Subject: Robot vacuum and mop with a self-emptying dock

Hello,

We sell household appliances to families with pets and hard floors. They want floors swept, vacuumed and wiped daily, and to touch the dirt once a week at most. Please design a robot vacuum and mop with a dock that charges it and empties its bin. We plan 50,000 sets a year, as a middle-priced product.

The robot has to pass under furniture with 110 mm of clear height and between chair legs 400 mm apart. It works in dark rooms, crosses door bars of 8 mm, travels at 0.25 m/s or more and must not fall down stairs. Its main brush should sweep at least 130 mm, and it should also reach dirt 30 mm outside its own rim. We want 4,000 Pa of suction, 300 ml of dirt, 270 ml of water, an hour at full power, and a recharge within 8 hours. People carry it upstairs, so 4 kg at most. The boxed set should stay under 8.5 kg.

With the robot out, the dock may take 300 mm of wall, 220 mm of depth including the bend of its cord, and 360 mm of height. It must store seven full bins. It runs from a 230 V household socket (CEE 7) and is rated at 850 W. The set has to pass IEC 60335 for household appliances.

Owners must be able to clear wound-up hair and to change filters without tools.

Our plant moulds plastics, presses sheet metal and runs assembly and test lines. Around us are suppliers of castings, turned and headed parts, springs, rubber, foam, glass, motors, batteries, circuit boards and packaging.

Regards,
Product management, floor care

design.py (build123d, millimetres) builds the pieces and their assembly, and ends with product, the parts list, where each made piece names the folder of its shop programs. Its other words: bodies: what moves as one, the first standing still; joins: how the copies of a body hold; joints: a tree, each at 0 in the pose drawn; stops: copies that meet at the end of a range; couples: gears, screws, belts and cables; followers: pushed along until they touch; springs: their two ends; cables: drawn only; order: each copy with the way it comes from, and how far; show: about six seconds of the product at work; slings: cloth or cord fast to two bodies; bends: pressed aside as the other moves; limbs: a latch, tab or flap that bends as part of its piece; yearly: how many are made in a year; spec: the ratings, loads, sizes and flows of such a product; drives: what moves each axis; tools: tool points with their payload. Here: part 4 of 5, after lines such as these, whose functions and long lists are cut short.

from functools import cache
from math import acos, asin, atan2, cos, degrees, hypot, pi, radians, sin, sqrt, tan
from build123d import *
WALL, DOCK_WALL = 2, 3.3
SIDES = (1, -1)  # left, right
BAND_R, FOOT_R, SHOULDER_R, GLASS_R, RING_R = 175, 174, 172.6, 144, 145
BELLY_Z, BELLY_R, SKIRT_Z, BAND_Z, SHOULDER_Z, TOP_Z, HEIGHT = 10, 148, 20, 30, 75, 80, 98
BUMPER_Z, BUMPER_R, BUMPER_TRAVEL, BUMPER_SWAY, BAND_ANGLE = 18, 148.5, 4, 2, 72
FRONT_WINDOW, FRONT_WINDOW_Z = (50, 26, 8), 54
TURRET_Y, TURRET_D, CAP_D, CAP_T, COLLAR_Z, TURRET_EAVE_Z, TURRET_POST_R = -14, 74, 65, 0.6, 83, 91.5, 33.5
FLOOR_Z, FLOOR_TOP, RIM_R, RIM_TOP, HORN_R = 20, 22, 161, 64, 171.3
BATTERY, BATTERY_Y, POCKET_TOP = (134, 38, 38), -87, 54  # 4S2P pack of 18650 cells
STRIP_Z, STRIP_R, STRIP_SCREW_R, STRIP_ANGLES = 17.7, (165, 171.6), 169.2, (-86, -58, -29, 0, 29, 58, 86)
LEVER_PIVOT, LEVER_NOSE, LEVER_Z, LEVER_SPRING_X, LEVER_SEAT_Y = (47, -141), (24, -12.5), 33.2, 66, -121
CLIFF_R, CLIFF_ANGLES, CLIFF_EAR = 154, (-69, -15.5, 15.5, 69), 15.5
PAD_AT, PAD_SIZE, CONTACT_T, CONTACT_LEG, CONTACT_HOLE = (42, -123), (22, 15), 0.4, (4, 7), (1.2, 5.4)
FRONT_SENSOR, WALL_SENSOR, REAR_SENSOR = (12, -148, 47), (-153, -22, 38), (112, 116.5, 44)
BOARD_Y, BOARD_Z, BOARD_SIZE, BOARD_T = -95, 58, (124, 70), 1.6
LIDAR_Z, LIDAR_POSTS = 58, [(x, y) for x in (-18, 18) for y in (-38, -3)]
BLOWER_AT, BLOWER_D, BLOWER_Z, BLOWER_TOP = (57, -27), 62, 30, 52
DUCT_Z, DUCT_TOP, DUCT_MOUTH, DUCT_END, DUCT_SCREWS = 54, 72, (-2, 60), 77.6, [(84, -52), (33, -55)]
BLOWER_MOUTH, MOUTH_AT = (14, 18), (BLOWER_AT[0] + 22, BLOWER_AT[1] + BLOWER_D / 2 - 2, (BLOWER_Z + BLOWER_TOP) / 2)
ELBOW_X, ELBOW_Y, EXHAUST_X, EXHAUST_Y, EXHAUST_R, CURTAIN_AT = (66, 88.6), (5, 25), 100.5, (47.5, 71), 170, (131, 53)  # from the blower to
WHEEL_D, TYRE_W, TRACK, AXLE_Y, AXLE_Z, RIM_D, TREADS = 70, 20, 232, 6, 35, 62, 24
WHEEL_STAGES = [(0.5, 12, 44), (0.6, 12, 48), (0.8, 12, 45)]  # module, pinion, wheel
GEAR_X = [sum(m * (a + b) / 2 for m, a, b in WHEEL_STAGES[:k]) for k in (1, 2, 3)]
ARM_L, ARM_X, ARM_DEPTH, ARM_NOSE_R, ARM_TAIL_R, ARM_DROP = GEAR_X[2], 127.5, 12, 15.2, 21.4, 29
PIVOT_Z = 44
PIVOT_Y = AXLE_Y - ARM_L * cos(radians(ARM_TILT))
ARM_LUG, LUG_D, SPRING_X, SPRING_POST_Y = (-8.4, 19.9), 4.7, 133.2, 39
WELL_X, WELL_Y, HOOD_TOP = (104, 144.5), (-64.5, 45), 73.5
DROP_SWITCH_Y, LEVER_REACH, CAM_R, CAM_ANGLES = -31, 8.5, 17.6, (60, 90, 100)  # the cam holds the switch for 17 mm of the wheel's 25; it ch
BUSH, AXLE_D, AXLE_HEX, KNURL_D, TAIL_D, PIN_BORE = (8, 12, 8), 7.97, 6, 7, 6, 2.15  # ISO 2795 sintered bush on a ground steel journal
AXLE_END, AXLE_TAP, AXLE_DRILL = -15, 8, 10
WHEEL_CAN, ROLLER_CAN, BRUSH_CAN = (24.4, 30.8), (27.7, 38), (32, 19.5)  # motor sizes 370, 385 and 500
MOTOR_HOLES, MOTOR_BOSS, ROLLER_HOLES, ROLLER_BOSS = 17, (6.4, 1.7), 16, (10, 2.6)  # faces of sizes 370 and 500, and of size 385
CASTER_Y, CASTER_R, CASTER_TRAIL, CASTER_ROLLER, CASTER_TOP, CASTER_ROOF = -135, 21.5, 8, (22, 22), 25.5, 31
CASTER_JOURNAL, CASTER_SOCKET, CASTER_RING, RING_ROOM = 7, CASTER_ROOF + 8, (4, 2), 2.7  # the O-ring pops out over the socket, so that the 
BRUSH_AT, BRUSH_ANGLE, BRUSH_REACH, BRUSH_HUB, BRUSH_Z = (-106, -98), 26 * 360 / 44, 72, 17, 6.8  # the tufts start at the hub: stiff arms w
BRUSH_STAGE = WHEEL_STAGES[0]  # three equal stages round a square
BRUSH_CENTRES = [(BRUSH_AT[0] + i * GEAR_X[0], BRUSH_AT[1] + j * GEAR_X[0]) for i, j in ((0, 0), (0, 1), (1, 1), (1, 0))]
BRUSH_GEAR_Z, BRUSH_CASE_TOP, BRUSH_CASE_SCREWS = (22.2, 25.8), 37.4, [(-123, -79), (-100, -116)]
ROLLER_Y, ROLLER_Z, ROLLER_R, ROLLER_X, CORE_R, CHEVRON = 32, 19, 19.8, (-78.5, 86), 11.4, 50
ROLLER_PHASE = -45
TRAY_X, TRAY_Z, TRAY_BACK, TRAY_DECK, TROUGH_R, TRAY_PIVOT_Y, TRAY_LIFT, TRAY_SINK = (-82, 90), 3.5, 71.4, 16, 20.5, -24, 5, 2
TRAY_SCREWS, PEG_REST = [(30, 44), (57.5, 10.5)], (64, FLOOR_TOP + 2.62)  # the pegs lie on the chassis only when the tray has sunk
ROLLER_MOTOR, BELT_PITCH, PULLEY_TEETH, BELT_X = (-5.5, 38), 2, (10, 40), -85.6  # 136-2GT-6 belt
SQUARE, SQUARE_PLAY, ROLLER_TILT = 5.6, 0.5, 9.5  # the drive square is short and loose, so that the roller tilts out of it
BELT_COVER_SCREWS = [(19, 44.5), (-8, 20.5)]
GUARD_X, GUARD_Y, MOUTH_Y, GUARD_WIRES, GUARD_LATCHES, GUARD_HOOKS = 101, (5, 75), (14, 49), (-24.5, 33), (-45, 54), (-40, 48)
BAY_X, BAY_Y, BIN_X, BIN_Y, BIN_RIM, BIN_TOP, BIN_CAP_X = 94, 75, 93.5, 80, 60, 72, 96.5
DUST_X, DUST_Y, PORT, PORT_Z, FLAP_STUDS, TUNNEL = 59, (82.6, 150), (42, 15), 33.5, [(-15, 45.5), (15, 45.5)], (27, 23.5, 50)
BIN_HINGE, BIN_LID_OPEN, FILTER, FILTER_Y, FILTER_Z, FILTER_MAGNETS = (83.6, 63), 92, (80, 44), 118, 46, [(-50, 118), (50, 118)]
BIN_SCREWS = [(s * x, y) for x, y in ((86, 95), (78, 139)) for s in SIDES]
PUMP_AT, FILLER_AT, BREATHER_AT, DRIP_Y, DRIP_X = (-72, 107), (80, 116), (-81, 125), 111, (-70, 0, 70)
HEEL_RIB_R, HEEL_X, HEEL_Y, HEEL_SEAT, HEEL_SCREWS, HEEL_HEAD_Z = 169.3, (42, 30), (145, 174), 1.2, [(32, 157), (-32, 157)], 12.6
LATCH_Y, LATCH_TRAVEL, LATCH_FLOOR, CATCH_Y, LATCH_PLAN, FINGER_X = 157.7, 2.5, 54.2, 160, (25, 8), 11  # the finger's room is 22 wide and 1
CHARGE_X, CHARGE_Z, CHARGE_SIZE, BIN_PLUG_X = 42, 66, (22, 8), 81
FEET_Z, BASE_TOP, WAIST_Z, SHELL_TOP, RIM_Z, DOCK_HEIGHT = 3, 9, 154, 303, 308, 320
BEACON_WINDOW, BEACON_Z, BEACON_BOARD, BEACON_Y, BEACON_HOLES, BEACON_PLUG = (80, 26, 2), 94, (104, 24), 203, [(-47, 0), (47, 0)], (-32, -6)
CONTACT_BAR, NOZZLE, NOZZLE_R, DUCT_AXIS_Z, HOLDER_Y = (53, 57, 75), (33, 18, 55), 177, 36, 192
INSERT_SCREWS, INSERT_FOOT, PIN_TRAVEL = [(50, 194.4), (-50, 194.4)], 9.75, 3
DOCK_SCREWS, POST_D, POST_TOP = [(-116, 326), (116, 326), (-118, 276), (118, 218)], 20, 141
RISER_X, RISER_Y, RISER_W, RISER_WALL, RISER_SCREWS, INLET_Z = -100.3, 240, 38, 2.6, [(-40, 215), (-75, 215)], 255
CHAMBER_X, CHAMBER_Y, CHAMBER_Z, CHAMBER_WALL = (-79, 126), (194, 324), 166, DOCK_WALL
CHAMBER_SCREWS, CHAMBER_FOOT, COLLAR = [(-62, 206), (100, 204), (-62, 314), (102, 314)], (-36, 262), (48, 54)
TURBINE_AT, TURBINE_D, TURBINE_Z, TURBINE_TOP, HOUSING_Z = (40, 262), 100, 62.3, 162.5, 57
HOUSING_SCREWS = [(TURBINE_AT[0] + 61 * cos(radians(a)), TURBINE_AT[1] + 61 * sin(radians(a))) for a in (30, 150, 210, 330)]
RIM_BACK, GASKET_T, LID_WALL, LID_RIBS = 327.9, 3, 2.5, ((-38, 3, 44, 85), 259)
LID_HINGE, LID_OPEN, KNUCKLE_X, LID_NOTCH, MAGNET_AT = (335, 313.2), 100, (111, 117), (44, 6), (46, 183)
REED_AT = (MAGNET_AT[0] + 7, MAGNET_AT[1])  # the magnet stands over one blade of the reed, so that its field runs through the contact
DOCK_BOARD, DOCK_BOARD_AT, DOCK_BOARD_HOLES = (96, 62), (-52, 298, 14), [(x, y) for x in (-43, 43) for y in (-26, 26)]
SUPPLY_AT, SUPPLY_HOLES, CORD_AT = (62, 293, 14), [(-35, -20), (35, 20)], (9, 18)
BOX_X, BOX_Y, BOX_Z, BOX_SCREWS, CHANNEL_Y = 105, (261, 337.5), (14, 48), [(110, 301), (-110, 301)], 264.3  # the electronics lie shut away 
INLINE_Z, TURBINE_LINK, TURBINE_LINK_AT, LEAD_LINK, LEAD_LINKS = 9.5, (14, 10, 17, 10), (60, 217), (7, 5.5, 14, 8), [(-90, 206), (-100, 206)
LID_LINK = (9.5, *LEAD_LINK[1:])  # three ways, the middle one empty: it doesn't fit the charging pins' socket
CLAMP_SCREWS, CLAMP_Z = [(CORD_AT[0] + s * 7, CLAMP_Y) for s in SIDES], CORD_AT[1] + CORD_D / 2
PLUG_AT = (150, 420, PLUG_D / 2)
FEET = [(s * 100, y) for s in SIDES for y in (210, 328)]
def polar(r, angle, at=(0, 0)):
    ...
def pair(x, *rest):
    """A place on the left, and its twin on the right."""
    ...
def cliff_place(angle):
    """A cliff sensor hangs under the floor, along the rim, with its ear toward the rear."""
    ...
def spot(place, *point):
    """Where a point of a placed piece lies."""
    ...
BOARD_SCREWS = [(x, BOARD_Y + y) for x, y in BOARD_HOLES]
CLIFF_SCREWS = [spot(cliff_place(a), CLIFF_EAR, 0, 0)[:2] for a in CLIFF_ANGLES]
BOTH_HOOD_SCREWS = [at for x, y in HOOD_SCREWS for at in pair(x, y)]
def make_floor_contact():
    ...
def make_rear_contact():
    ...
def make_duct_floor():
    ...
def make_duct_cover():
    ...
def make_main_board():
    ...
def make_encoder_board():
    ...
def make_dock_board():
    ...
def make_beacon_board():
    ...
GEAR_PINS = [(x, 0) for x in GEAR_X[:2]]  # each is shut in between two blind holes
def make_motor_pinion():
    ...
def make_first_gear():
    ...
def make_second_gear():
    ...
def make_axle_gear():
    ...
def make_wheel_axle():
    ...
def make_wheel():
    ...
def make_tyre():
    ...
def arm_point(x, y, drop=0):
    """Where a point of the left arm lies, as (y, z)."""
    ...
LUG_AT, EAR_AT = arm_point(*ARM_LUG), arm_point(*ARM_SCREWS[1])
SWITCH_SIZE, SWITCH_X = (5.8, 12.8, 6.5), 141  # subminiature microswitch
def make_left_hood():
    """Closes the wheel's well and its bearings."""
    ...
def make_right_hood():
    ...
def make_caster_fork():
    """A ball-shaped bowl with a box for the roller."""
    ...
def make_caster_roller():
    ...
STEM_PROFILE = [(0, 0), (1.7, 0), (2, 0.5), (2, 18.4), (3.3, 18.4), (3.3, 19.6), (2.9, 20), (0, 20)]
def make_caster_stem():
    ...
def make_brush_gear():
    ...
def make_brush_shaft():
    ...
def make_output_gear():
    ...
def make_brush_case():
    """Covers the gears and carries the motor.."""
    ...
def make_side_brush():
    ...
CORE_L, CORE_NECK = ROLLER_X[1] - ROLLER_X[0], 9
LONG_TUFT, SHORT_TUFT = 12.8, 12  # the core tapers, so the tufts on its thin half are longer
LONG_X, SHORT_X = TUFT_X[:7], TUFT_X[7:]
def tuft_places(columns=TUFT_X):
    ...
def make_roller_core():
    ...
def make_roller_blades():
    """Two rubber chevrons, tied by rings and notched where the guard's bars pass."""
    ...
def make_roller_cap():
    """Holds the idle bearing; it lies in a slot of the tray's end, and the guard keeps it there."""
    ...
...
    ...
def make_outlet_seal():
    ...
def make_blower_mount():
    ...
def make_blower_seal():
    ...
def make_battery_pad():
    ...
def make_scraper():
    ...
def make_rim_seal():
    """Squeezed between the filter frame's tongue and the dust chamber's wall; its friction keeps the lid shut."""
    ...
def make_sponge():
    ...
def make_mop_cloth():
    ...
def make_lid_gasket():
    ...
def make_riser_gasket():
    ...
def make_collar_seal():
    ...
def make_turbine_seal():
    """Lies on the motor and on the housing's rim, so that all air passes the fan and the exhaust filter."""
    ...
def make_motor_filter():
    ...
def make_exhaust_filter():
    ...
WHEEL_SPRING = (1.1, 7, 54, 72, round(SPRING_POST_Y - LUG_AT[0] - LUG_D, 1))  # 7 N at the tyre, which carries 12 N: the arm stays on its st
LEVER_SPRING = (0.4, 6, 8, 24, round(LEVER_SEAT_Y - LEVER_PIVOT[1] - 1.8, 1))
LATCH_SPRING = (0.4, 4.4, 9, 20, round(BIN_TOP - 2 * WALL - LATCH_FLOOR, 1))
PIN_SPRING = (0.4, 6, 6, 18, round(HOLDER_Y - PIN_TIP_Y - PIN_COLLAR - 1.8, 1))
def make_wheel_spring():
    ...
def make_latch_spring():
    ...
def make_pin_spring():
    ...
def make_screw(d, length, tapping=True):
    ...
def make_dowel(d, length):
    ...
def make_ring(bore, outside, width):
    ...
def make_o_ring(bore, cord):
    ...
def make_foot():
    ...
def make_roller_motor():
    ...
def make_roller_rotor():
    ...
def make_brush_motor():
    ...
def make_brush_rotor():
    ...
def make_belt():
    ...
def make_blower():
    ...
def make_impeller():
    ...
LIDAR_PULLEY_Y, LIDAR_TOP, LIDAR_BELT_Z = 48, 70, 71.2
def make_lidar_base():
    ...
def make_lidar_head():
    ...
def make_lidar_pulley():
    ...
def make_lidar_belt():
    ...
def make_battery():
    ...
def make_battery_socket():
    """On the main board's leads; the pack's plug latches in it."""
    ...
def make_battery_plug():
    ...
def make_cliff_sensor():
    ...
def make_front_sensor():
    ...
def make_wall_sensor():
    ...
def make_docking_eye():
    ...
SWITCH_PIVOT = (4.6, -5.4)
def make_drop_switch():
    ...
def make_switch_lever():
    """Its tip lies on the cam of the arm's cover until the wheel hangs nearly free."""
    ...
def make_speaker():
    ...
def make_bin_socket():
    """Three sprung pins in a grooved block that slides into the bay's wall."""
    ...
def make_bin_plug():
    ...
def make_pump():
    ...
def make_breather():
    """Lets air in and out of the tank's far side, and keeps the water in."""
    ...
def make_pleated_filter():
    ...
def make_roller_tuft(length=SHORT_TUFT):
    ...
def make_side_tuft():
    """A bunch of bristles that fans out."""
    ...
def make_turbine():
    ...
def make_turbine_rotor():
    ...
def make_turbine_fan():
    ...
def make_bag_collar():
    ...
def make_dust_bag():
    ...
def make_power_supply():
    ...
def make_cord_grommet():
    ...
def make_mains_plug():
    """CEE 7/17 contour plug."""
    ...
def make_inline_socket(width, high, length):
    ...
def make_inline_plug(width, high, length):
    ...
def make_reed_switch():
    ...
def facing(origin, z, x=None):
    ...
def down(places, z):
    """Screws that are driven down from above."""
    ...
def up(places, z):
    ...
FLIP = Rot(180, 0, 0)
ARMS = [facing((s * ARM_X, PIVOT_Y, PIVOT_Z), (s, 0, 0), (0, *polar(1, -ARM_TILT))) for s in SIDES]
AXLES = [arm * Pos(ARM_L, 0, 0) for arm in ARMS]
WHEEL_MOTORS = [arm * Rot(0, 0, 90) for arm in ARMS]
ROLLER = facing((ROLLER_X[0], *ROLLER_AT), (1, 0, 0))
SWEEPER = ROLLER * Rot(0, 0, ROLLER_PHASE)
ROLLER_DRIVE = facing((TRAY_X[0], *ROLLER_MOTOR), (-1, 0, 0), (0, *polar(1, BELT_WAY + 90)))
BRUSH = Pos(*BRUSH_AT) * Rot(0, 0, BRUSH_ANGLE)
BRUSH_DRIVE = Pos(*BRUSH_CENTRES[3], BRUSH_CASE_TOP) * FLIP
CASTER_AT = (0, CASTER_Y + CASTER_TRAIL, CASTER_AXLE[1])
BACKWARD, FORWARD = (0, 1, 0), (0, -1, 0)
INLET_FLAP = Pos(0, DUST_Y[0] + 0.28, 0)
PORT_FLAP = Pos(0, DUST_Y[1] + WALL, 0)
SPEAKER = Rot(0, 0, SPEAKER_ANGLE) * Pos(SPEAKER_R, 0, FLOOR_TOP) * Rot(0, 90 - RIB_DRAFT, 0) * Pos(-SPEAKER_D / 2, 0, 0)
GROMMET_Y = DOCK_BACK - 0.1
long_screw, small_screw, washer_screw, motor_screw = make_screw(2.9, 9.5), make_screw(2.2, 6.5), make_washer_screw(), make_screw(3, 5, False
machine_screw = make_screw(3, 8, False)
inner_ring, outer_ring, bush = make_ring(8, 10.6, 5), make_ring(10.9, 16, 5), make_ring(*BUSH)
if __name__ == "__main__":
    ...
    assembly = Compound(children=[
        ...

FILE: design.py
        *[at * Pos(0, 0, -WHEEL_CAN[1]) * FLIP * make_encoder_board() for at in WHEEL_MOTORS],  # Encoder board
        *[at * Pos(0, 0, -WHEEL_CAN[1] - 6.6) * make_ring(2.05, 11, 3) for at in WHEEL_MOTORS],  # Encoder magnet
        *[at * make_motor_pinion() for at in [arm * Pos(0, 0, 2.5) for arm in ARMS] + [BRUSH_DRIVE * Pos(0, 0, 4)]],  # Motor pinion
        *[arm * Pos(x, y, -1) * make_dowel(2, 14) for arm in ARMS for x, y in GEAR_PINS],  # Gear pin
        *[arm * Pos(GEAR_X[0], 0) * make_first_gear() for arm in ARMS],  # First gear
        *[arm * Pos(GEAR_X[1], 0) * make_second_gear() for arm in ARMS],  # Second gear
        *[axle * make_axle_gear() for axle in AXLES],  # Axle gear
        *[axle * make_wheel_axle() for axle in AXLES],  # Wheel axle
        *[at * bush for at in [axle * Pos(0, 0, -BUSH[2]) for axle in AXLES] + [Pos(*BRUSH_AT, FLOOR_Z - BUSH[2])]],  # Bush
        *[axle * make_wheel() for axle in AXLES],  # Wheel
        *[axle * make_tyre() for axle in AXLES],  # Tyre
        *[axle * Pos(0, 0, AXLE_END - WALL) * FLIP * machine_screw for axle in AXLES],  # Wheel screw
        Pos() * make_left_hood(),  # Left hood-1
        Pos() * make_right_hood(),  # Right hood-1
        *[at * long_screw for at in down(BOTH_HOOD_SCREWS, PIVOT_Z + WALL)],  # Hood screw
        *[facing((s * SPRING_X, LUG_AT[0] + LUG_D / 2, LUG_AT[1]), BACKWARD) * make_wheel_spring() for s in SIDES],  # Wheel spring
        *[Pos(s * SWITCH_X, DROP_SWITCH_Y, HOOD_TOP - WALL) * make_drop_switch() for s in SIDES],  # Drop switch
        *[Pos(s * SWITCH_X, DROP_SWITCH_Y, HOOD_TOP - WALL) * make_switch_lever() for s in SIDES],  # Switch lever
        # ---- caster
        Pos(0, CASTER_Y) * make_caster_fork(),  # Caster fork-1
        Pos(0, CASTER_Y, CASTER_SOCKET + 0.2 + RING_ROOM - STEM_PROFILE[3][1]) * make_caster_stem(),  # Caster stem-1
        Pos(0, CASTER_Y, CASTER_SOCKET + 0.2 + RING_ROOM / 2) * make_o_ring(*CASTER_RING),  # Caster ring-1
        facing(CASTER_AT, (1, 0, 0)) * make_caster_roller(),  # Caster roller-1
        facing(CASTER_AT, (1, 0, 0)) * Pos(0, 0, -15) * make_dowel(3, 30),  # Caster pin-1
        # ---- side brush
        Pos() * make_brush_case(),  # Brush case-1
        *[at * small_screw for at in down(BRUSH_CASE_SCREWS, FLOOR_TOP + WALL)],  # Brush case screw
        BRUSH_DRIVE * make_brush_motor(),  # Brush motor-1
        BRUSH_DRIVE * make_brush_rotor(),  # Brush rotor-1
        *[BRUSH_DRIVE * at * motor_screw for at in down(pair(MOTOR_HOLES / 2, 0), WALL)],  # Brush motor screw
        *[Pos(*at, FLOOR_Z - 2) * make_dowel(2, 16) for at in BRUSH_CENTRES[1:3]],  # Brush pin
        *[Pos(*at, z) * make_brush_gear() for at, z in zip(BRUSH_CENTRES[1:3], BRUSH_GEAR_Z)],  # Brush gear
        BRUSH * make_brush_shaft(),  # Brush shaft-1
        BRUSH * make_output_gear(),  # Output gear-1
        BRUSH * make_side_brush(),  # Side brush-1
        *[BRUSH * Rot(0, 0, a) * Pos(0, 0, BRUSH_Z) * make_side_tuft() for a in (0, 120, 240)],  # Side tuft
        Pos(*BRUSH_AT, BRUSH_Z - WALL) * FLIP * machine_screw,  # Brush screw-1
        # ---- roller module
        Pos() * make_roller_tray(),  # Roller tray-1
        Pos() * make_idle_end(),  # Idle end-1
        Pos() * make_drive_end(),  # Drive end-1
        *[facing((TRAY_X[s > 0] + s * WALL, y, z), (s, 0, 0)) * long_screw for s in SIDES for y, z in TRAY_SCREWS],  # Tray screw
        ROLLER_DRIVE * make_roller_motor(),  # Roller motor-1
        ROLLER_DRIVE * make_roller_rotor(),  # Roller rotor-1
        *[ROLLER_DRIVE * at * motor_screw for at in down(pair(ROLLER_HOLES / 2, 0), WALL)],  # Roller motor screw
        facing((BELT_X, *ROLLER_MOTOR), (-1, 0, 0)) * make_motor_pulley(),  # Motor pulley-1
        facing((BELT_X, *ROLLER_AT), (-1, 0, 0)) * Rot(0, 0, -ROLLER_PHASE) * make_roller_pulley(),  # Roller pulley-1
        Pos() * make_belt(),  # Belt-1
        Pos() * make_belt_cover(),  # Belt cover-1
        *[facing((TRAY_X[0] - 2 * WALL, y, z), (-1, 0, 0)) * small_screw for y, z in BELT_COVER_SCREWS],  # Belt cover screw
        *[ROLLER * Pos(0, 0, z) * inner_ring for z in (-6.5, CORE_L - 5)],  # Inner ring
        *[ROLLER * Pos(0, 0, z) * outer_ring for z in (-6.5, CORE_L - 5)],  # Outer ring
        SWEEPER * make_roller_core(),  # Roller core-1
        SWEEPER * make_roller_blades(),  # Roller blades-1
        *[SWEEPER * at * make_roller_tuft() for at in tuft_places(SHORT_X)],  # Roller tuft
        *[SWEEPER * at * make_roller_tuft(LONG_TUFT) for at in tuft_places(LONG_X)],  # Long tuft
        ROLLER * Pos(0, 0, CORE_L) * make_roller_cap(),  # Roller cap-1
        Pos() * make_roller_guard(),  # Roller guard-1
        Pos(sum(ROLLER_X) / 2, MOUTH_Y[1] + 3.5, 0) * make_scraper(),  # Scraper-1
        Pos() * make_tray_seal(),  # Tray seal-1
        facing((0, BAY_Y + 2.25, PORT_Z), BACKWARD) * make_throat_seal(),  # Throat seal-1
        # ---- blower and duct
        Pos(*BLOWER_AT, BLOWER_Z - 3) * make_blower_mount(),  # Blower mount-1
        Pos(*BLOWER_AT, BLOWER_Z) * make_blower(),  # Blower-1
        Pos(*BLOWER_AT, BLOWER_Z) * make_impeller(),  # Impeller-1
        Pos(*BLOWER_AT, BLOWER_TOP) * make_blower_seal(),  # Blower seal-1
        Pos() * make_duct_floor(),  # Duct floor-1
        Pos() * make_duct_cover(),  # Duct cover-1
        facing((MOUTH_AT[0] - 0.7, ELBOW_Y[0] + 0.2, MOUTH_AT[2]), FORWARD) * make_mouth_seal(),  # Mouth seal-1
        *[at * long_screw for at in down(DUCT_SCREWS, DUCT_Z + WALL)],  # Duct screw
        facing((sum(DUCT_MOUTH) / 2, DUCT_END, (DUCT_Z + DUCT_TOP) / 2), BACKWARD) * make_outlet_seal(),  # Outlet seal-1
        # ---- electrics
        Pos(0, BATTERY_Y, BELLY_Z + 3) * make_battery(),  # Battery-1
        Pos(0, BATTERY_Y, POCKET_TOP - WALL - 1.5) * make_battery_pad(),  # Battery pad-1
        Pos(0, BATTERY_Y, FLOOR_Z) * make_battery_socket(),  # Battery socket-1
        Pos(0, BATTERY_Y, FLOOR_Z) * make_battery_plug(),  # Battery plug-1
        Pos(0, BOARD_Y, BOARD_Z) * make_main_board(),  # Main board-1
        *[at * washer_screw for at in down(BOARD_SCREWS, BOARD_Z + BOARD_T)],  # Board screw
        Pos(0, TURRET_Y) * make_lidar_base(),  # Lidar base-1
        Pos(0, TURRET_Y) * make_lidar_head(),  # Lidar head-1
        Pos(0, TURRET_Y + LIDAR_PULLEY_Y) * make_lidar_pulley(),  # Lidar pulley-1
        Pos(0, TURRET_Y, LIDAR_BELT_Z) * make_lidar_belt(),  # Lidar belt-1
        *[at * machine_screw for at in up(LIDAR_POSTS, LIDAR_Z - WALL)],  # Lidar screw
        *[cliff_place(a) * make_cliff_sensor() for a in CLIFF_ANGLES],  # Cliff sensor
        *[at * small_screw for at in up(CLIFF_SCREWS, FLOOR_Z - 1.2)],  # Cliff screw
        Pos(0, *FRONT_SENSOR[1:]) * make_front_sensor(),  # Front sensor-1
        Pos(*WALL_SENSOR) * make_wall_sensor(),  # Wall sensor-1
        *[Pos(*at) * make_docking_eye() for at in pair(*REAR_SENSOR)],  # Docking eye
        *[Pos(x, y, z + 1.5) * small_screw for x, y, z in pair(*FRONT_SENSOR) + [WALL_SENSOR] + pair(*REAR_SENSOR)],  # Sensor screw
        SPEAKER * make_speaker(),  # Speaker-1
        *[Pos(x, y, BELLY_Z + 0.6 - CONTACT_T) * make_floor_contact() for x, y in pair(*PAD_AT)],  # Floor contact
        *[Pos(s * BIN_PLUG_X, 0) * make_bin_socket() for s in SIDES],  # Bin socket
        # ---- bin, tank and mop
        Pos() * make_bin_body(),  # Bin body-1
        Pos() * make_bin_pan(),  # Bin pan-1
        Pos() * make_bin_heel(),  # Bin heel-1
        *[at * small_screw for at in up(HEEL_SCREWS, HEEL_HEAD_Z)],  # Heel screw
        Pos() * make_bin_top(),  # Bin top-1
        *[at * small_screw for at in down(BIN_SCREWS, BIN_TOP - 4)],  # Bin screw
        Pos() * make_bin_lid(),  # Bin lid-1
        Pos() * make_filter_frame(),  # Filter frame-1
        *[Pos(x, y, BIN_HINGE[1] + z) * make_dowel(6, 3) for z in (-1.5, 1.5) for x, y in FILTER_MAGNETS],  # Filter magnet
        Pos(0, 0, BIN_RIM - 2.9) * make_rim_seal(),  # Rim seal-1
        Pos(0, 0, FILTER_Z + 1.5) * make_sponge(),  # Sponge-1
        Pos(0, 0, FILTER_Z + 4.5) * make_pleated_filter(),  # Pleated filter-1
        *[at * make_bin_flap() for at in (INLET_FLAP, PORT_FLAP)],  # Bin flap
        Pos() * make_bin_latch(),  # Bin latch-1
        Pos(0, LATCH_Y, LATCH_FLOOR) * make_latch_spring(),  # Latch spring-1
        Pos(*FILLER_AT, BIN_TOP - 4) * make_fill_plug(),  # Fill plug-1
        Pos(*PUMP_AT, SKIRT_Z + WALL) * make_pump(),  # Pump-1
        Pos(*BREATHER_AT, BIN_RIM) * make_breather(),  # Breather-1
        *[rear_contact_place(s) * make_rear_contact() for s in SIDES],  # Rear contact
        *[Pos(s * BIN_PLUG_X, 0) * make_bin_plug() for s in SIDES],  # Bin plug
        Pos() * make_mop_plate(),  # Mop plate-1
        Pos() * make_mop_cloth(),  # Mop cloth-1
        # ---- dock
        Pos() * make_dock_base(),  # Dock base-1
        *[Pos(x, y, FEET_Z) * make_foot() for x, y in FEET],  # Foot
        Pos() * make_dock_lower_shell(),  # Dock lower shell-1
        Pos() * make_dock_upper_shell(),  # Dock upper shell-1
        *[at * long_screw for at in up(DOCK_SCREWS, POST_TOP - 2.5) + up(INSERT_SCREWS, BASE_TOP - WALL)],  # Base screw
        Pos() * make_dock_panel(),  # Dock panel-1
        Pos() * make_dock_insert(),  # Dock insert-1
        Pos() * make_beacon_window(),  # Beacon window-1
        facing((0, BEACON_Y + BOARD_T, BEACON_Z), FORWARD) * make_beacon_board(),  # Beacon board-1
        *[facing((x, BEACON_Y + BOARD_T, z), BACKWARD) * long_screw for x, z in BEACON_SCREWS],  # Beacon screw
        Pos() * make_nozzle_seal(),  # Nozzle seal-1
        *[facing((s * CHARGE_X, PIN_TIP_Y, CHARGE_Z), BACKWARD) * make_charging_pin() for s in SIDES],  # Charging pin
        *[facing((s * CHARGE_X, HOLDER_Y, CHARGE_Z), FORWARD) * make_pin_spring() for s in SIDES],  # Pin spring
        facing((0, HOLDER_Y, CHARGE_Z), BACKWARD) * make_pin_holder(),  # Pin holder-1
        *[facing((x, HOLDER_Y + 2.5, z), BACKWARD) * long_screw for x, z in HOLDER_SCREWS],  # Holder screw
        Pos() * make_riser_front(),  # Riser front-1
        Pos() * make_riser_back(),  # Riser back-1
        *[at * long_screw for at in down(RISER_SCREWS, DUCT_AXIS_Z - RISER_W / 2 + 2.75)],  # Riser screw
        facing((RISER_X + RISER_W / 2 - 0.1, RISER_Y, INLET_Z), (1, 0, 0)) * make_riser_gasket(),  # Riser gasket-1
        Pos() * make_bag_chamber(),  # Bag chamber-1
        *[at * make_screw(2.9, 13) for at in up(CHAMBER_SCREWS, WAIST_Z - DOCK_WALL)],  # Chamber screw
        Pos(*TURBINE_AT, TURBINE_Z) * make_turbine(),  # Turbine-1
        Pos(*TURBINE_AT, TURBINE_Z) * make_turbine_rotor(),  # Turbine rotor-1
        Pos(*TURBINE_AT, TURBINE_Z) * make_turbine_fan(),  # Turbine fan-1
        Pos(*TURBINE_AT) * make_turbine_housing(),  # Turbine housing-1
        *[at * long_screw for at in up(HOUSING_SCREWS, WAIST_Z + DOCK_WALL - 2.5)],  # Housing screw
        Pos(*TURBINE_AT, HOUSING_Z + 2.5) * make_turbine_mount(),  # Turbine mount-1
        Pos(*TURBINE_AT, CHAMBER_Z - 5) * make_turbine_seal(),  # Turbine seal-1
        Pos(*TURBINE_AT, HOUSING_Z + 2.5) * make_exhaust_filter(),  # Exhaust filter-1
        Pos(*TURBINE_AT, CHAMBER_Z + CHAMBER_WALL) * make_motor_filter(),  # Motor filter-1
        facing((collar_x(INLET_Z), RISER_Y, INLET_Z), (1, 0, 0)) * make_collar_seal(),  # Collar seal-1
        Pos() * make_bag_collar(),  # Bag collar-1
        Pos() * make_dust_bag(),  # Dust bag-1
        Pos(0, 0, RIM_Z - 0.4) * make_lid_gasket(),  # Lid gasket-1
        Pos() * make_dock_lid(),  # Dock lid-1
        *[facing((s * (KNUCKLE_X[0] - 4), *LID_HINGE), (s, 0, 0)) * make_dowel(3, 24) for s in SIDES],  # Hinge pin
        Pos(*MAGNET_AT, DOCK_HEIGHT - LID_WALL - 3) * make_dowel(6, 3),  # Lid magnet-1
        Pos(*REED_AT, RIM_Z - 6.8) * make_reed_switch(),  # Reed switch-1
        Pos(*DOCK_BOARD_AT) * make_dock_board(),  # Dock board-1
        Pos(*SUPPLY_AT) * make_power_supply(),  # Power supply-1
        *[at * long_screw for at in down(DOCK_BOARD_SCREWS + SUPPLY_SCREWS, DOCK_BOARD_AT[2] + BOARD_T)],  # Dock board screw
        facing((CORD_AT[0], GROMMET_Y, CORD_AT[1]), BACKWARD) * make_cord_grommet(),  # Cord grommet-1
        Pos(0, 0, CLAMP_Z) * make_cord_clamp(),  # Cord clamp-1
        *[at * long_screw for at in down(CLAMP_SCREWS, CLAMP_Z + 3.5)],  # Clamp screw
        Pos() * make_electronics_cover(),  # Electronics cover-1
        *[at * long_screw for at in down(BOX_SCREWS, BOX_Z[0] + WALL)],  # Electronics screw
        Pos(*TURBINE_LINK_AT, INLINE_Z) * make_inline_socket(*TURBINE_LINK[:3]),  # Turbine socket-1
        Pos(*TURBINE_LINK_AT, INLINE_Z) * make_inline_plug(*TURBINE_LINK[:2], TURBINE_LINK[3]),  # Turbine plug-1
        Pos(*LEAD_LINKS[0], INLINE_Z) * make_inline_socket(*LEAD_LINK[:3]),  # Lead socket-1
        Pos(*LEAD_LINKS[1], INLINE_Z) * make_inline_socket(*LID_LINK[:3]),  # Lid socket-1
        Pos(*LEAD_LINKS[0], INLINE_Z) * make_inline_plug(*LEAD_LINK[:2], LEAD_LINK[3]),  # Lead plug-1
        Pos(*LEAD_LINKS[1], INLINE_Z) * make_inline_plug(*LID_LINK[:2], LID_LINK[3]),  # Lid plug-1
        Pos(*PLUG_AT) * Rot(0, 0, -50) * make_mains_plug(),  # Mains plug-1
    ])


# ================================================================ product
MATT, GLOSS, BLACK, WHITE, GREY = "#262626 plastic", "#0a0a0a gloss plastic", "black plastic", "white plastic", "grey plastic"
MADE = [  # material, finish, pieces
    ("ABS", MATT, ["Upper shell", "Bumper", "Bottom cover", "Bumper strip", "Bin body", "Bin pan", "Bin heel", "Bin top", "Bin lid", "Mop plate", "Roller guard"]),
    ("ABS", BLACK, ["Chassis", "Left arm", "Right arm", "Left hood", "Right hood", "Wheel", "Brush case", "Roller tray", "Idle end", "Drive end", "Roller core", "Duct floor", "Duct cover"]),
    ("ABS", GLOSS, ["Turret guard"]),
    ("ABS", GREY, ["Filter frame", "Bin latch"]),
    ("ABS V0", GLOSS, ["Dock lower shell", "Dock upper shell", "Dock panel", "Dock insert", "Dock lid", "Dock base", "Bag chamber"]),
    ("ABS V0", BLACK, ["Riser front", "Riser back", "Pin holder", "Turbine housing", "Cord clamp", "Electronics cover"]),
    ("PC", GLOSS, ["Front window", "Side window", "Beacon window"]),
    ("acetal (POM)", WHITE, ["Motor pinion", "Second gear", "Motor pulley", "Roller pulley", "Output gear"]),
    ("acetal (POM)", BLACK, ["Bumper lever", "Caster fork", "Roller cap", "Arm cover"]),
    ("PA6", BLACK, ["Belt cover"]),
    ("PA6", WHITE, ["First gear", "Axle gear", "Brush gear", "Caster roller"]),
    ("PP", "#0fa3b8 plastic", ["Side brush"]),
    ("TPE", "black rubber", ["Tyre"]),
    ("TPE", "grey rubber", ["Roller blades"]),
    ("silicone", "#4a4a4a rubber", ["Key pad", "Bin flap", "Fill plug"]),
    ("rubber EPDM", "black rubber", ["Turbine mount", "Blower mount", "Scraper", "Tray seal"]),
    ("foam", "dark grey foam", ["Mouth seal", "Throat seal", "Rim seal", "Outlet seal", "Blower seal", "Battery pad", "Sponge",
                                "Nozzle seal", "Riser gasket", "Collar seal", "Lid gasket", "Turbine seal", "Motor filter", "Exhaust filter"]),
    ("fabric", "grey fabric", ["Mop cloth"]),
    ("aluminium 5052-H32", "aluminium", ["Turret cap"]),
    ("brass C260", "nickel", ["Floor contact", "Rear contact", "Charging pin"]),
    ("cold-heading steel C10C", "zinc steel", ["Caster stem"]),
    ("cold-heading steel C10C", "steel", ["Wheel axle", "Brush shaft"]),
    ("stainless steel 304", "stainless steel", ["Wheel spring", "Lever spring", "Latch spring", "Pin spring"]),
    ("FR4", "green plastic", ["Main board", "Key board", "Encoder board", "Dock board", "Beacon board"]),
]
STANDARD = {
    "TAPPING 2.9x13": ["Chamber screw"],
    "TAPPING 2.9x9.5": [f"{part} screw" for part in ("Shell", "Cover", "Hood", "Tray", "Duct", "Base", "Beacon", "Holder", "Riser", "Housing", "Dock board", "Clamp", "Electronics")],
    "TAPPING 2.2x6.5": [f"{part} screw" for part in ("Turret", "Key board", "Strip", "Barrier", "Arm", "Brush case", "Belt cover", "Cliff", "Sensor", "Bin", "Heel")],
    "ISO7045 M3x5": [f"{part} motor screw" for part in ("Wheel", "Brush", "Roller")],  # the M3 screws have a locking patch
    "ISO7045 M3x8": ["Lidar screw", "Wheel screw", "Brush screw"],
    "ISO2338 2x14": ["Gear pin"], "ISO2338 2x16": ["Brush pin"],
    "BEARING 688": ["Inner ring", "Outer ring"], "MAGNET 6x3": ["Lid magnet", "Filter magnet"], "ORING 4x2": ["Caster ring"], "FOOT 10x3": ["Foot"],
}
UNITS = [  # as sold, material, finish, pieces with their grams
    ("DC motor 370, 12 V 3 W, 4500 rpm, knurled shaft", "steel", "zinc steel", {"Wheel motor": 36, "Wheel rotor": 18}),
    ("DC motor 385, 12 V 12 W, 5200 rpm, knurled shaft", "steel", "zinc steel", {"Roller motor": 48, "Roller rotor": 24}),
    ("DC motor 500, 12 V 2 W, 7900 rpm, knurled shaft", "steel", "zinc steel", {"Brush motor": 28, "Brush rotor": 13}),
    ("brushless blower motor 14.4 V 35 W with driver, 4000 Pa", "PBT", BLACK, {"Blower": 140, "Impeller": 35}),
    ("lidar scanner 5 V 2 W with motor", "ABS", GLOSS, {"Lidar base": 100, "Lidar head": 58, "Lidar pulley": 10}),
    ("round belt 1.5 x 200", "rubber", "black rubber", {"Lidar belt": 0.5}),
    ("timing belt 136-2GT-6", "rubber", "black rubber", {"Belt": 1.2}),
    ("vacuum motor 230 V 850 W with thermal cut-out", "steel", "zinc steel", {"Turbine": 760, "Turbine rotor": 320, "Turbine fan": 40}),
    ("lithium-ion battery pack 14.4 V 5200 mAh with protection and thermistor", "steel", "blue plastic", {"Battery": 400}),

    ("power supply module 230 V to 19 V 1.2 A, isolated", "FR4", "green plastic", {"Power supply": 75}),
    ("diaphragm pump 5 V 1 W with sprung check valve", "ABS", WHITE, {"Pump": 14}),
    ("self-adhesive water-repellent vent membrane 10 mm, on nylon", "PA6", WHITE, {"Breather": 0.05}),
    ("speaker 28 mm 8 ohm 1 W", "steel", BLACK, {"Speaker": 7}),
    ("infrared cliff sensor 3.3 V with socket", "PC", GLOSS, {"Cliff sensor": 2}),
    ("infrared obstacle sensor 3.3 V", "PC", GLOSS, {"Front sensor": 5}),
    ("infrared distance sensor 3.3 V with socket", "PC", GLOSS, {"Wall sensor": 3}),
    ("infrared receiver module 3.3 V with socket", "PC", GLOSS, {"Docking eye": 1}),
    ("slotted optical sensor 3.3 V with socket", "PC", BLACK, {"Light barrier": 1}),
    ("lever microswitch 30 V 0.1 A with socket", "PBT", BLACK, {"Drop switch": 0.8, "Switch lever": 0.2}),
    ("reed switch 30 V 0.1 A", "ABS", BLACK, {"Reed switch": 1}),
    ("spring-pin connector 3-way 2 A", "PBT", BLACK, {"Bin socket": 1}),
    ("wire-to-wire connector Micro-Fit 3.0, 3-way 8.5 A, for 18 AWG", "PA6", BLACK, {"Battery socket": 1, "Battery plug": 1}),
    ("wire-to-wire connector 6.2 pitch, 2-way 250 V 10 A", "PA6", WHITE, {"Turbine socket": 2, "Turbine plug": 2}),
    ("wire-to-wire connector 2.5 pitch, 2-way 3 A", "PA6", BLACK, {"Lead socket": 0.5, "Lead plug": 0.4}),
    ("wire-to-wire connector 2.5 pitch, 3-way 3 A, middle way empty", "PA6", BLACK, {"Lid socket": 0.7, "Lid plug": 0.5}),
    ("pad connector 3-way 2 A", "PBT", BLACK, {"Bin plug": 1}),
    ("washer-head tapping screw ST2.2 x 6.5", "steel", "zinc steel", {"Lever screw": 0.4, "Board screw": 0.4}),
    ("knurled steel pin 3 x 30", "steel", "zinc steel", {"Caster pin": 1.6}),
    ("knurled steel pin 3 x 24", "steel", "zinc steel", {"Hinge pin": 1.3}),
    ("ring magnet 11 x 2 x 3, 8 poles", "ferrite", "dark grey", {"Encoder magnet": 1}),
    ("sintered bronze bush 8 x 12 x 8, ISO 2795", "bronze", "bronze", {"Bush": 3.5}),
    ("toughened glass disc 288 x 2, cut to drawing", "glass", "#050505 gloss paint", {"Top glass": 295}),
    ("pleated HEPA filter 80 x 44 x 10.5 with foam edge", "paper", "white paper", {"Pleated filter": 9}),
    ("dust bag 3 l with collar", "fabric", "white fabric", {"Dust bag": 29}),
    ("dust bag 3 l with collar", "PP", WHITE, {"Bag collar": 9}),
    ("nylon bristle tuft 2.2 x 12", "bristle", BLACK, {"Roller tuft": 0.05}),
    ("nylon bristle tuft 2.2 x 12.8", "bristle", BLACK, {"Long tuft": 0.05}),
    ("nylon bristle tuft 2.5 x 66", "bristle", BLACK, {"Side tuft": 0.27}),
    ("grommet with bend sleeve for 6 mm cord", "rubber", "black rubber", {"Cord grommet": 2}),
    ("contour plug CEE 7/17 250 V 16 A, moulded on its cord", "PVC", BLACK, {"Mains plug": 32}),
]
pieces = {name: {"folder": name.lower().replace(" ", "_"), "material": material, "finish": finish} for material, finish, names in MADE for name in names}
pieces |= {name: {"bought": size} for size, names in STANDARD.items() for name in names}
pieces |= {name: {"bought": sold, "material": material, "finish": finish, "grams": grams} for sold, material, finish, parts in UNITS for name, grams in parts.items()}


def m3_holes(places, z, depth):
    return [{"male": False, "d": 3, "pitch": 0.5, "from": [x, y, z], "to": [x, y, z + depth]} for x, y in places]


for name, holes in (("Wheel motor", MOTOR_HOLES), ("Roller motor", ROLLER_HOLES), ("Brush motor", MOTOR_HOLES)):
    pieces[name]["threads"] = m3_holes(pair(holes / 2, 0), 0, -3.5)
for name, end in (("Wheel axle", AXLE_END), ("Brush shaft", BRUSH_Z)):
    pieces[name]["threads"] = m3_holes([(0, 0)], end, AXLE_TAP)
pieces["Lidar base"]["threads"] = m3_holes([(x, y - TURRET_Y) for x, y in LIDAR_POSTS], LIDAR_Z, 7)
for name in ("Lever screw", "Board screw"):
    pieces[name]["threads"] = [{"male": True, "d": 2.2, "pitch": -0.8, "from": [0, 0, 0], "to": [0, 0, -6.5]}]
for name in ("Floor contact", "Rear contact", "Side tuft", "Tray seal"):
    pieces[name]["flexible"] = True


def copies(name, last, first=1):
    return [f"{name}-{k}" for k in range(first, last + 1)]


def one(*names, k=1):
    return [f"{name}-{k}" for name in names]


def hinge(name, on, at, axis, **more):
    return {"name": name, "type": "hinge", "on": on, "moves": name, "at": list(at), "axis": list(axis), **more}


def slide(name, on, at, axis, travel, **more):
    return {"name": name, "type": "slide", "on": on, "moves": name, "at": list(at), "axis": list(axis), "range": list(travel), **more}


def stop(joint, at, *between):
    return {"joint": joint, "at": at, "between": list(between)}


def mesh(follows, drive, stage, *between):
    return {"follows": follows, "drive": drive, "ratio": -stage[2] / stage[1], "between": list(between)}


def put(names, way=None, travel=40, **more):
    return {"put": [names] if isinstance(names, str) else names, **({"from": list(way), "travel": travel} if way else {}), **more}


def group(name, *steps):
    return {"group": name, "steps": list(steps)}


X, Y, Z, MINUS_X, MINUS_Y, MINUS_Z = (1, 0, 0), (0, 1, 0), (0, 0, 1), (-1, 0, 0), (0, -1, 0), (0, 0, -1)
HANDS = [(1, 1, "left"), (2, -1, "right")]  # copy, side, name
tufts = copies("Roller tuft", 2 * len(SHORT_X)) + copies("Long tuft", 2 * len(LONG_X))

bodies = {
    "dock": [],
    "chassis": one("Chassis", "Upper shell", "Bottom cover", "Top glass", "Turret guard", "Turret cap", "Key pad", "Key board", "Left hood", "Right hood", "Brush case", "Brush motor", "Blower mount",
                   "Blower", "Blower seal", "Duct floor", "Duct cover", "Outlet seal", "Mouth seal", "Battery", "Battery pad", "Battery socket", "Battery plug", "Main board", "Lidar base", "Lidar belt", "Front sensor", "Wall sensor", "Speaker")
    + [copy for name in ("Key board screw", "Lever screw", "Lever spring", "Light barrier", "Barrier screw", "Wheel spring", "Drop switch", "Brush case screw", "Brush motor screw", "Brush pin",
                         "Duct screw", "Docking eye", "Floor contact", "Bin socket") for copy in copies(name, 2)]
    + [copy for name in ("Turret screw", "Board screw", "Lidar screw", "Cliff sensor", "Cliff screw") for copy in copies(name, 4)]
    + copies("Shell screw", 8) + copies("Cover screw", 8) + copies("Hood screw", 6) + copies("Sensor screw", 5) + ["Bush-3", "Throat seal-1"],
    "bumper": one("Bumper", "Front window", "Side window", "Bumper strip") + copies("Strip screw", len(STRIP_ANGLES)),
    "caster": one("Caster fork", "Caster stem", "Caster ring", "Caster pin"),
    "caster roller": one("Caster roller"),
    "brush rotor": ["Brush rotor-1", "Motor pinion-3"],
    "slow brush gear": ["Brush gear-1"],
    "fast brush gear": ["Brush gear-2"],
    "side brush": one("Brush shaft", "Output gear", "Side brush", "Brush screw") + copies("Side tuft", 3),
    "tray": one("Roller tray", "Idle end", "Drive end", "Roller motor", "Belt", "Belt cover", "Outer ring", "Roller cap", "Roller guard", "Scraper", "Tray seal")
    + copies("Tray screw", 4) + copies("Roller motor screw", 2) + copies("Belt cover screw", 2) + ["Inner ring-2"],
    "roller rotor": one("Roller rotor", "Motor pulley"),
    "roller": one("Roller pulley", "Inner ring", "Roller core", "Roller blades") + tufts + ["Outer ring-2"],
    "impeller": one("Impeller"),
    "lidar": one("Lidar head"),
    "lidar motor": one("Lidar pulley"),
    "bin": one("Bin body", "Bin pan", "Bin heel", "Bin top", "Latch spring", "Fill plug", "Pump", "Breather", "Mop plate", "Mop cloth") + copies("Bin screw", 4) + copies("Heel screw", 2) + copies("Bin flap", 2) + copies("Rear contact", 2) + copies("Bin plug", 2),
    "bin lid": one("Bin lid", "Filter frame", "Rim seal", "Sponge", "Pleated filter") + copies("Filter magnet", 4),
    "latch": one("Bin latch"),
    "dock lid": one("Dock lid", "Lid magnet"),
    "turbine": one("Turbine rotor", "Turbine fan"),
}

joins = [[f"{a}-1", f"{b}-1", how] for how, pairs in {
    "glue": [("Top glass", "Upper shell"), ("Turret cap", "Turret guard"), ("Outlet seal", "Duct cover"), ("Battery pad", "Chassis"), ("Battery socket", "Chassis"), ("Speaker", "Chassis"), ("Blower mount", "Chassis"), ("Blower seal", "Blower"),
             ("Scraper", "Roller guard"), ("Tray seal", "Roller tray"), ("Tray seal", "Chassis"), ("Mouth seal", "Duct floor"), ("Turbine socket", "Dock base"), ("Throat seal", "Chassis"), ("Nozzle seal", "Dock insert"), ("Riser gasket", "Riser front"), ("Lid gasket", "Bag chamber"), ("Reed switch", "Bag chamber"),
             ("Exhaust filter", "Turbine housing"), ("Turbine seal", "Turbine"), ("Lid magnet", "Dock lid"), ("Pump", "Bin body"), ("Breather", "Bin body"),
             ("Rim seal", "Filter frame"), ("Collar seal", "Bag chamber"),
             ("Mop cloth", "Mop plate")],  # the cloth peels off hook tape
    "weld": [("Front window", "Bumper"), ("Side window", "Bumper"), ("Duct cover", "Duct floor"), ("Bin pan", "Bin body"), ("Riser front", "Riser back"), ("Dock panel", "Dock upper shell"), ("Beacon window", "Dock insert")],
    "press": [("Caster stem", "Caster fork"), ("Caster pin", "Caster fork"), ("Motor pulley", "Roller rotor"), ("Outer ring", "Drive end"), ("Inner ring", "Roller pulley"),
              ("Fill plug", "Bin body"), ("Output gear", "Brush shaft")],
    "snap": [("Roller guard", "Roller tray"), ("Mop plate", "Bin pan")],
    "overmould": [("Roller blades", "Roller core")],
    "rests": [("Bag collar", "Bag chamber"), ("Motor filter", "Bag chamber")],
}.items() for a, b in pairs]
joins += [[f"Filter magnet-{k}", other, how] for k, other, how in [
    (1, "Filter frame-1", "glue"), (2, "Filter frame-1", "glue"), (3, "Bin lid-1", "glue"), (4, "Bin lid-1", "glue"), (1, "Filter magnet-3", "magnet"), (2, "Filter magnet-4", "magnet")]]
joins += [["Motor pinion-3", "Brush rotor-1", "press"], ["Bush-3", "Chassis-1", "press"], ["Inner ring-2", "Roller cap-1", "press"], ["Outer ring-2", "Roller core-1", "press"]]
# each tuft is driven into its hole with an anchor wire
joins += [[copy, f"{host}-1", how] for name, count, host, how in [
    ("Brush pin", 2, "Chassis", "press"), ("Floor contact", 2, "Chassis", "clamp"), ("Side tuft", 3, "Side brush", "press"),
    ("Roller tuft", 2 * len(SHORT_X), "Roller core", "press"), ("Long tuft", 2 * len(LONG_X), "Roller core", "press"), ("Bin flap", 2, "Bin body", "snap"), ("Rear contact", 2, "Bin top", "clamp"),
    ("Foot", 4, "Dock base", "glue"), ("Lead socket", 1, "Dock base", "glue"), ("Lid socket", 1, "Dock base", "glue"), ("Hinge pin", 2, "Bag chamber", "press")] for copy in copies(name, count)]

UNDOCKED, BRUSH_ASIDE = {"travel.slide": 300}, {"side brush": -40}
joints = [
    # the robot is not guided: it rolls and steers freely on its wheels
    {"name": "travel", "type": "turn-slide", "on": "dock", "moves": "chassis", "at": [0, AXLE_Y, AXLE_Z], "axis": list(MINUS_Y), "about": list(Z), "range": {"slide": [0, 400], "turn": [-180, 180]}, "after": UNDOCKED, "loose": True},
    slide("bumper", "chassis", (0, -FOOT_R, FRONT_WINDOW_Z), Y, (0, BUMPER_TRAVEL)),  # it also rocks, and sways along its slots
    hinge("caster", "chassis", (0, CASTER_Y, CASTER_ROOF + 5), Z),
    hinge("caster roller", "caster", CASTER_AT, X),
    *[hinge(name, "chassis", (*at, FLOOR_TOP + 4), Z) for name, at in zip(("side brush", "slow brush gear", "fast brush gear", "brush rotor"), BRUSH_CENTRES)],
    hinge("tray", "chassis", (0, *TRAY_PIVOT), X, range=[-TRAY_SINK, TRAY_LIFT], lifted=True, holds_by="load"),  # it rides on the floor by its weight
    hinge("roller", "tray", (0, *ROLLER_AT), X),
    hinge("roller rotor", "tray", (TRAY_X[0], *ROLLER_MOTOR), X),
    hinge("impeller", "chassis", (*BLOWER_AT, BLOWER_Z), Z),
    hinge("lidar", "chassis", (0, TURRET_Y, LIDAR_TOP), Z),
    hinge("lidar motor", "chassis", (0, TURRET_Y + LIDAR_PULLEY_Y, LIDAR_TOP), Z),
    slide("bin", "chassis", (0, BIN_Y, BIN_RIM), Y, (0, 110), comes_out=True, after={**UNDOCKED, "latch": LATCH_TRAVEL}, holds_by=["Bin latch-1", "Upper shell-1"]),
    slide("latch", "bin", (0, LATCH_Y, BIN_RIM), MINUS_Z, (0, LATCH_TRAVEL)),
    hinge("bin lid", "bin", (0, *BIN_HINGE), X, range=[0, BIN_LID_OPEN], after={**UNDOCKED, "latch": LATCH_TRAVEL, "bin": 110}, holds_by=["Rim seal-1", "Bin body-1"]),
    hinge("dock lid", "dock", (0, *LID_HINGE), MINUS_X, range=[0, LID_OPEN], holds_by="hand"),  # it lies on its gasket by its weight, and the suction draws it tight
    hinge("turbine", "dock", (*TURBINE_AT, TURBINE_Z), Z),
]
stops = [stop("bumper", at, "Bumper strip-1", "Chassis-1") for at in (0, BUMPER_TRAVEL)] + [
    stop("tray", -TRAY_SINK, "Idle end-1", "Chassis-1"), stop("tray", TRAY_LIFT, "Roller tray-1", "Duct floor-1"), stop("bin", 0, "Bin plug-1", "Bin socket-1"),
    stop("latch", 0, "Bin latch-1", "Bin top-1"), stop("latch", LATCH_TRAVEL, "Bin latch-1", "Bin body-1"),
    stop("bin lid", 0, "Filter frame-1", "Bin body-1"), stop("bin lid", BIN_LID_OPEN, "Bin lid-1", "Bin body-1"), stop("dock lid", LID_OPEN, "Dock lid-1", "Bag chamber-1")]
couples = [
    mesh("slow brush gear", "side brush", BRUSH_STAGE, "Brush gear-1", "Output gear-1"),
    mesh("fast brush gear", "slow brush gear", BRUSH_STAGE, "Brush gear-2", "Brush gear-1"),
    mesh("brush rotor", "fast brush gear", BRUSH_STAGE, "Motor pinion-3", "Brush gear-2"),
    {"follows": "roller rotor", "drive": "roller", "between": ["Motor pulley-1", "Roller pulley-1"], "belt": "Belt-1"},
    {"follows": "lidar motor", "drive": "lidar", "between": ["Lidar pulley-1", "Lidar head-1"], "belt": "Lidar belt-1"},
]
drives = [
    {"joint": "roller", "by": one("Roller motor", "Roller rotor"), "rated": 0.05, "peak": 0.1, "speed": 7800},
    {"joint": "side brush", "by": one("Brush motor", "Brush rotor"), "rated": 0.04, "peak": 0.15, "speed": 960},
    {"joint": "lidar", "by": one("Lidar base", "Lidar pulley"), "rated": 0.003, "peak": 0.01, "speed": 1872},
    {"joint": "impeller", "by": one("Blower", "Impeller"), "rated": 0.012, "peak": 0.02, "speed": 120000},
    {"joint": "turbine", "by": one("Turbine", "Turbine rotor"), "rated": 0.2, "peak": 0.4, "speed": 180000},
]
followers = []
springs = [{"copy": "Latch spring-1", "from": ["bin", [0, LATCH_Y, LATCH_FLOOR]], "to": ["latch", [0, LATCH_Y, LATCH_FLOOR + LATCH_SPRING[4]]]}]
FLAP_ROOT = PORT_Z + PORT[1] / 2 + 1.5
limbs = [{"name": name, "of": f"Bin flap-{k}", "box": [[-PORT[0], -1, 0], [PORT[0], 4, FLAP_ROOT]], "at": list(spot(place, 0, 1, FLAP_ROOT)), "axis": list(X), "range": [0, 60]}
         for k, name, place in ((1, "inlet flap", INLET_FLAP), (2, "emptying flap", PORT_FLAP))]
wheel_modules = []

for k, side, hand in HANDS:
    arm, case, hood, out, inward = f"{hand} arm", f"{hand.title()} arm-1", f"{hand.title()} hood-1", (side, 0, 0), (-side, 0, 0)
    train = [f"{hand} {name}" for name in ("rotor", "first gear", "second gear", "wheel")]
    arm_screws, motor_screws, gear_pins = copies("Arm screw", 3 * k, 3 * k - 2), copies("Wheel motor screw", 2 * k, 2 * k - 1), copies("Gear pin", 2 * k, 2 * k - 1)
    bodies |= {arm: [case] + one("Arm cover", "Wheel motor", "Encoder board", "Bush", k=k) + arm_screws + motor_screws + gear_pins, train[0]: one("Wheel rotor", "Encoder magnet", "Motor pinion", k=k),
               train[1]: one("First gear", k=k), train[2]: one("Second gear", k=k), train[3]: one("Axle gear", "Wheel axle", "Wheel", "Tyre", "Wheel screw", k=k),
               f"{hand} lever": one("Bumper lever", k=k), f"{hand} pin": one("Charging pin", k=k), f"{hand} switch": one("Switch lever", k=k)}
    joins += [[copy, case, "press"] for copy in gear_pins + one("Bush", k=k)] + [[*one(name, "Wheel rotor", k=k), how] for name, how in (("Encoder magnet", "glue"), ("Motor pinion", "press"))]
    joins += [[*one("Encoder board", "Wheel motor", k=k), "solder"], [*one("Tyre", "Wheel", k=k), "overmould"], [*one("Axle gear", "Wheel axle", k=k), "press"], [f"Drop switch-{k}", hood, "glue"]]
    joints += [hinge(arm, "chassis", (side * ARM_X, PIVOT_Y, PIVOT_Z), MINUS_X, range=[0, ARM_DROP], lifted=True, after=BRUSH_ASIDE),
               *[hinge(name, arm, (side * ARM_X, *arm_point(x, 0)), X) for name, x in zip(train, [0] + GEAR_X)],
               hinge(f"{hand} lever", "chassis", (side * LEVER_PIVOT[0], LEVER_PIVOT[1], LEVER_Z), (0, 0, side), range=[-1, 11.5]),
               hinge(f"{hand} switch", "chassis", (side * SWITCH_X, DROP_SWITCH_Y + SWITCH_PIVOT[0], HOOD_TOP - WALL + SWITCH_PIVOT[1]), MINUS_X, range=[-10, 1]),
               slide(f"{hand} pin", "dock", (side * CHARGE_X, NOZZLE_R, CHARGE_Z), Y, (-PIN_TRAVEL / 2, PIN_TRAVEL / 2))]
    stops += [stop(arm, 0, case, hood), stop(arm, ARM_DROP, case, "Chassis-1"), stop(f"{hand} pin", -PIN_TRAVEL / 2, f"Charging pin-{k}", "Dock insert-1"), stop(f"{hand} pin", PIN_TRAVEL / 2, f"Charging pin-{k}", "Pin holder-1")]
    gears = one("Motor pinion", "First gear", "Second gear", "Axle gear", k=k)
    couples += [mesh(train[n], train[n + 1], WHEEL_STAGES[n], gears[n], gears[n + 1]) for n in (2, 1, 0)]
    drives.append({"joint": train[3], "by": one("Wheel motor", "Wheel rotor", k=k), "rated": 0.18, "peak": 0.6, "speed": 480})
    followers += [{"joint": f"{hand} lever", "between": [f"Bumper lever-{k}", "Bumper-1"], "toward": -1}, {"joint": f"{hand} switch", "between": one("Switch lever", "Arm cover", k=k), "toward": -1}]
    lug_y = LUG_AT[0] + LUG_D / 2
    springs += [{"copy": f"Wheel spring-{k}", "from": [arm, [side * SPRING_X, lug_y, LUG_AT[1]]], "to": ["chassis", [side * SPRING_X, lug_y + WHEEL_SPRING[4], LUG_AT[1]]]},
                {"copy": f"Lever spring-{k}", "from": ["chassis", [side * LEVER_SPRING_X, LEVER_SEAT_Y, LEVER_Z]], "to": [f"{hand} lever", [side * LEVER_SPRING_X, LEVER_SEAT_Y - LEVER_SPRING[4], LEVER_Z]]},
                {"copy": f"Pin spring-{k}", "from": ["dock", [side * CHARGE_X, HOLDER_Y, CHARGE_Z]], "to": [f"{hand} pin", [side * CHARGE_X, HOLDER_Y - PIN_SPRING[4], CHARGE_Z]]}]
    wheel_modules += [
        group(f"{hand} wheel", put(f"Wheel-{k}"), put(f"Tyre-{k}", in_place="poured")),
        group(f"{hand} axle", put(f"Wheel axle-{k}"), put(gears[3], out, 15)),
        group(f"{hand} module", put(case), put(f"Bush-{k}", inward), put(one("Wheel motor", "Wheel rotor", k=k), inward, 45), put(motor_screws, out, 20), put(f"Encoder board-{k}", inward, 15),
              put(f"Encoder magnet-{k}", inward, 10), put(gear_pins, out, 20), *[put(name, out) for name in (gears[0], gears[1], f"@{hand} axle", gears[2])], put(f"Arm cover-{k}", out, 20), put(arm_screws, out, 20),
              put(f"@{hand} wheel", inward, 50), put(f"Wheel screw-{k}", inward, 30)),
        group(f"{hand} hood", put(hood), put(one("Drop switch", "Switch lever", k=k), MINUS_Z))]

heading = lambda place, axis=Z: [round(v, 4) for v in (place * Pos(*axis)).position - place.position]
# tyres and blades are overmoulded where "poured" stands, and the closed belts are stretched on where "wound" stands
order = wheel_modules + [
    group("roller", put("Roller core-1"), put("Roller blades-1", in_place="poured"), *[put(tuft, heading(SWEEPER * at), 15) for tuft, at in zip(tufts, tuft_places(SHORT_X) + tuft_places(LONG_X))],
          put(one("Inner ring", "Outer ring", k=2), X, 10), put("Roller cap-1", X, 10)),
    group("roller drive", put("Drive end-1"), put(one("Inner ring", "Outer ring"), MINUS_X, 20), put(one("Roller motor", "Roller rotor"), X, 20), put(copies("Roller motor screw", 2), MINUS_X, 20),
          put("Motor pulley-1", MINUS_X, 20), put("Roller pulley-1", MINUS_X, 30), put("Belt-1", in_place="wound"), put("Belt cover-1", MINUS_X, 25), put(copies("Belt cover screw", 2), MINUS_X, 25)),
    group("roller module", put("Roller tray-1"), put("@roller drive", MINUS_X, 50), put("Idle end-1", X, 20), put(copies("Tray screw", 2), X, 25), put(copies("Tray screw", 4, 3), MINUS_X, 30),
          put("Tray seal-1", Y, 10)),
    group("guard", put("Roller guard-1"), put("Scraper-1", MINUS_Z, 10)),
    group("brush drive", put("Brush case-1"), put(one("Brush motor", "Brush rotor"), Z, 15), put(copies("Brush motor screw", 2), MINUS_Z, 20), put("Motor pinion-3", MINUS_Z, 20)),
    group("brush shaft", put("Brush shaft-1"), put("Output gear-1", Z, 10)),
    group("side brush", put("Side brush-1"), *[put(f"Side tuft-{k + 1}", (*polar(1, BRUSH_ANGLE + 120 * k), 0), 15) for k in range(3)]),
    group("caster", put("Caster fork-1"), put("Caster roller-1", MINUS_Z, 25), put("Caster pin-1", X), put("Caster ring-1", Z, 10), put("Caster stem-1", Z, 25)),
    group("duct", put("Duct floor-1"), put("Duct cover-1", Z, 10), put("Outlet seal-1", Y, 10), put("Mouth seal-1", MINUS_Y, 10)),
    group("shell", put("Upper shell-1"), put("Top glass-1", Z, 10), put("Turret guard-1", Z, 10), put(copies("Turret screw", 4), MINUS_Z, 70), put("Turret cap-1", Z, 10), put("Key pad-1", MINUS_Z, 65),
          put("Key board-1", MINUS_Z, 60), put(copies("Key board screw", 2), MINUS_Z, 60)),
    group("bumper", put("Bumper-1"), put("Front window-1", Y), put("Side window-1", X)),
    group("lid shell", put("Bin lid-1"), put(copies("Filter magnet", 4, 3), MINUS_Z, 10)),
    group("bin lid", put("Filter frame-1"), put(copies("Filter magnet", 2), Z, 10), put("Rim seal-1", MINUS_Z, 20), put("Sponge-1", Z, 25), put("Pleated filter-1", Z, 25), put("@lid shell", Z, 15)),
    group("bin top", put("Bin top-1"), put(copies("Bin plug", 2), MINUS_Z, 15), *[put(f"Rear contact-{k}", heading(rear_contact_place(side), MINUS_Z), 15) for k, side, hand in HANDS]),
    group("bin", put("Bin body-1"), put("Bin pan-1", MINUS_Z, 10), put("Bin heel-1", MINUS_Z, 10), put(copies("Heel screw", 2), MINUS_Z, 15), put(one("Pump", "Breather"), Z, 50), put("Bin flap-1", path=[[0, 8, 0], [0, 0, 50]]), put("Bin flap-2", Y, 30), put("Latch spring-1", Z, 20), put("Bin latch-1", Z, 20),
          put("@bin lid", Z, 30), put("@bin top", Z, 20), put(copies("Bin screw", 4), Z, 15), put("Fill plug-1", Z, 15)),
    group("mop", put("Mop plate-1"), put("Mop cloth-1", MINUS_Z, 10)),
    group("robot", put("Chassis-1"), put(["Bush-3", "Battery pad-1"] + copies("Floor contact", 2) + copies("Cliff sensor", 4), MINUS_Z, 50), put(copies("Cliff screw", 4), MINUS_Z, 20),
          put("Throat seal-1", Y, 100), put(copies("Bin socket", 2) + copies("Brush pin", 2) + copies("Docking eye", 2) + one("Front sensor", "Wall sensor", "Speaker", "Blower mount"), Z, 60),
          put(copies("Bumper lever", 2), Z, 50), put(copies("Lever screw", 2), Z, 50), put(copies("Lever spring", 2), Z, 50),
          *[put(f"Light barrier-{k}", path=[[-5 * side, 0, 0], [0, 0, 60]]) for k, side, hand in HANDS], put(copies("Barrier screw", 2) + copies("Sensor screw", 5), Z, 50),
          put("@brush shaft", Z, 70), put("Brush gear-1", Z, 55), put("Brush gear-2", Z, 55), put("@brush drive", Z, 55), put(copies("Brush case screw", 2), Z, 60),
          put("@roller module", Z, 75), put("@left module", Z, 75), put("@right module", Z, 75), put("@left hood", Z), put("@right hood", Z), put(copies("Hood screw", 6), Z), put(copies("Wheel spring", 2), Z, 20),
          put(one("Blower", "Impeller"), Z, 55), put("Blower seal-1", Z, 25), put("@duct", path=[[0, 1.3, 0], [0, 0, 55]]), put(copies("Duct screw", 2), Z, 30),
          put("Main board-1", Z, 20), put(copies("Board screw", 4), Z, 20), put(one("Lidar base", "Lidar head", "Lidar pulley"), Z, 25), put("Lidar belt-1", in_place="wound"), put(copies("Lidar screw", 4), MINUS_Z, 65),
          put("@bin", Y, 100), put("@shell", Z, 80), put(copies("Shell screw", 8), MINUS_Z, 75), put("@bumper", MINUS_Y, 190), put("Bumper strip-1", MINUS_Z, 25), put(copies("Strip screw", len(STRIP_ANGLES)), MINUS_Z, 30),
          put("Battery-1", MINUS_Z, 55), put(one("Battery socket", "Battery plug"), MINUS_Z, 25), put("Bottom cover-1", MINUS_Z, 25), put(copies("Cover screw", 8), MINUS_Z, 30), put("@caster", MINUS_Z),
          put("@roller", turn={"at": [ROLLER_X[0] + 1.5, *ROLLER_AT], "axis": list(Y), "angle": ROLLER_TILT}, path=[[7 * cos(radians(ROLLER_TILT)), 0, -7 * sin(radians(ROLLER_TILT))], [0, 0, -45]]),
          put("@guard", MINUS_Z, 25), put("@side brush", MINUS_Z, 15), put("Brush screw-1", MINUS_Z, 20), put("@mop", MINUS_Z, 20)),
    group("turbine", put("Turbine housing-1"), put("Turbine mount-1", Z, 100), put("Exhaust filter-1", Z, 100), put(one("Turbine", "Turbine rotor", "Turbine fan"), Z, 100), put("Turbine seal-1", Z, 10)),
    group("chamber", put("Bag chamber-1"), put("Reed switch-1", MINUS_Z, 150), put("@turbine", MINUS_Z, 20), put(copies("Housing screw", 4), MINUS_Z, 115), put("Lid gasket-1", Z, 15), put("Collar seal-1", path=[[15, 0, 0], [0, 0, 90]])),
    group("riser", put("Riser back-1"), put("Riser front-1", MINUS_Y, 10), put("Riser gasket-1", X, 10)),
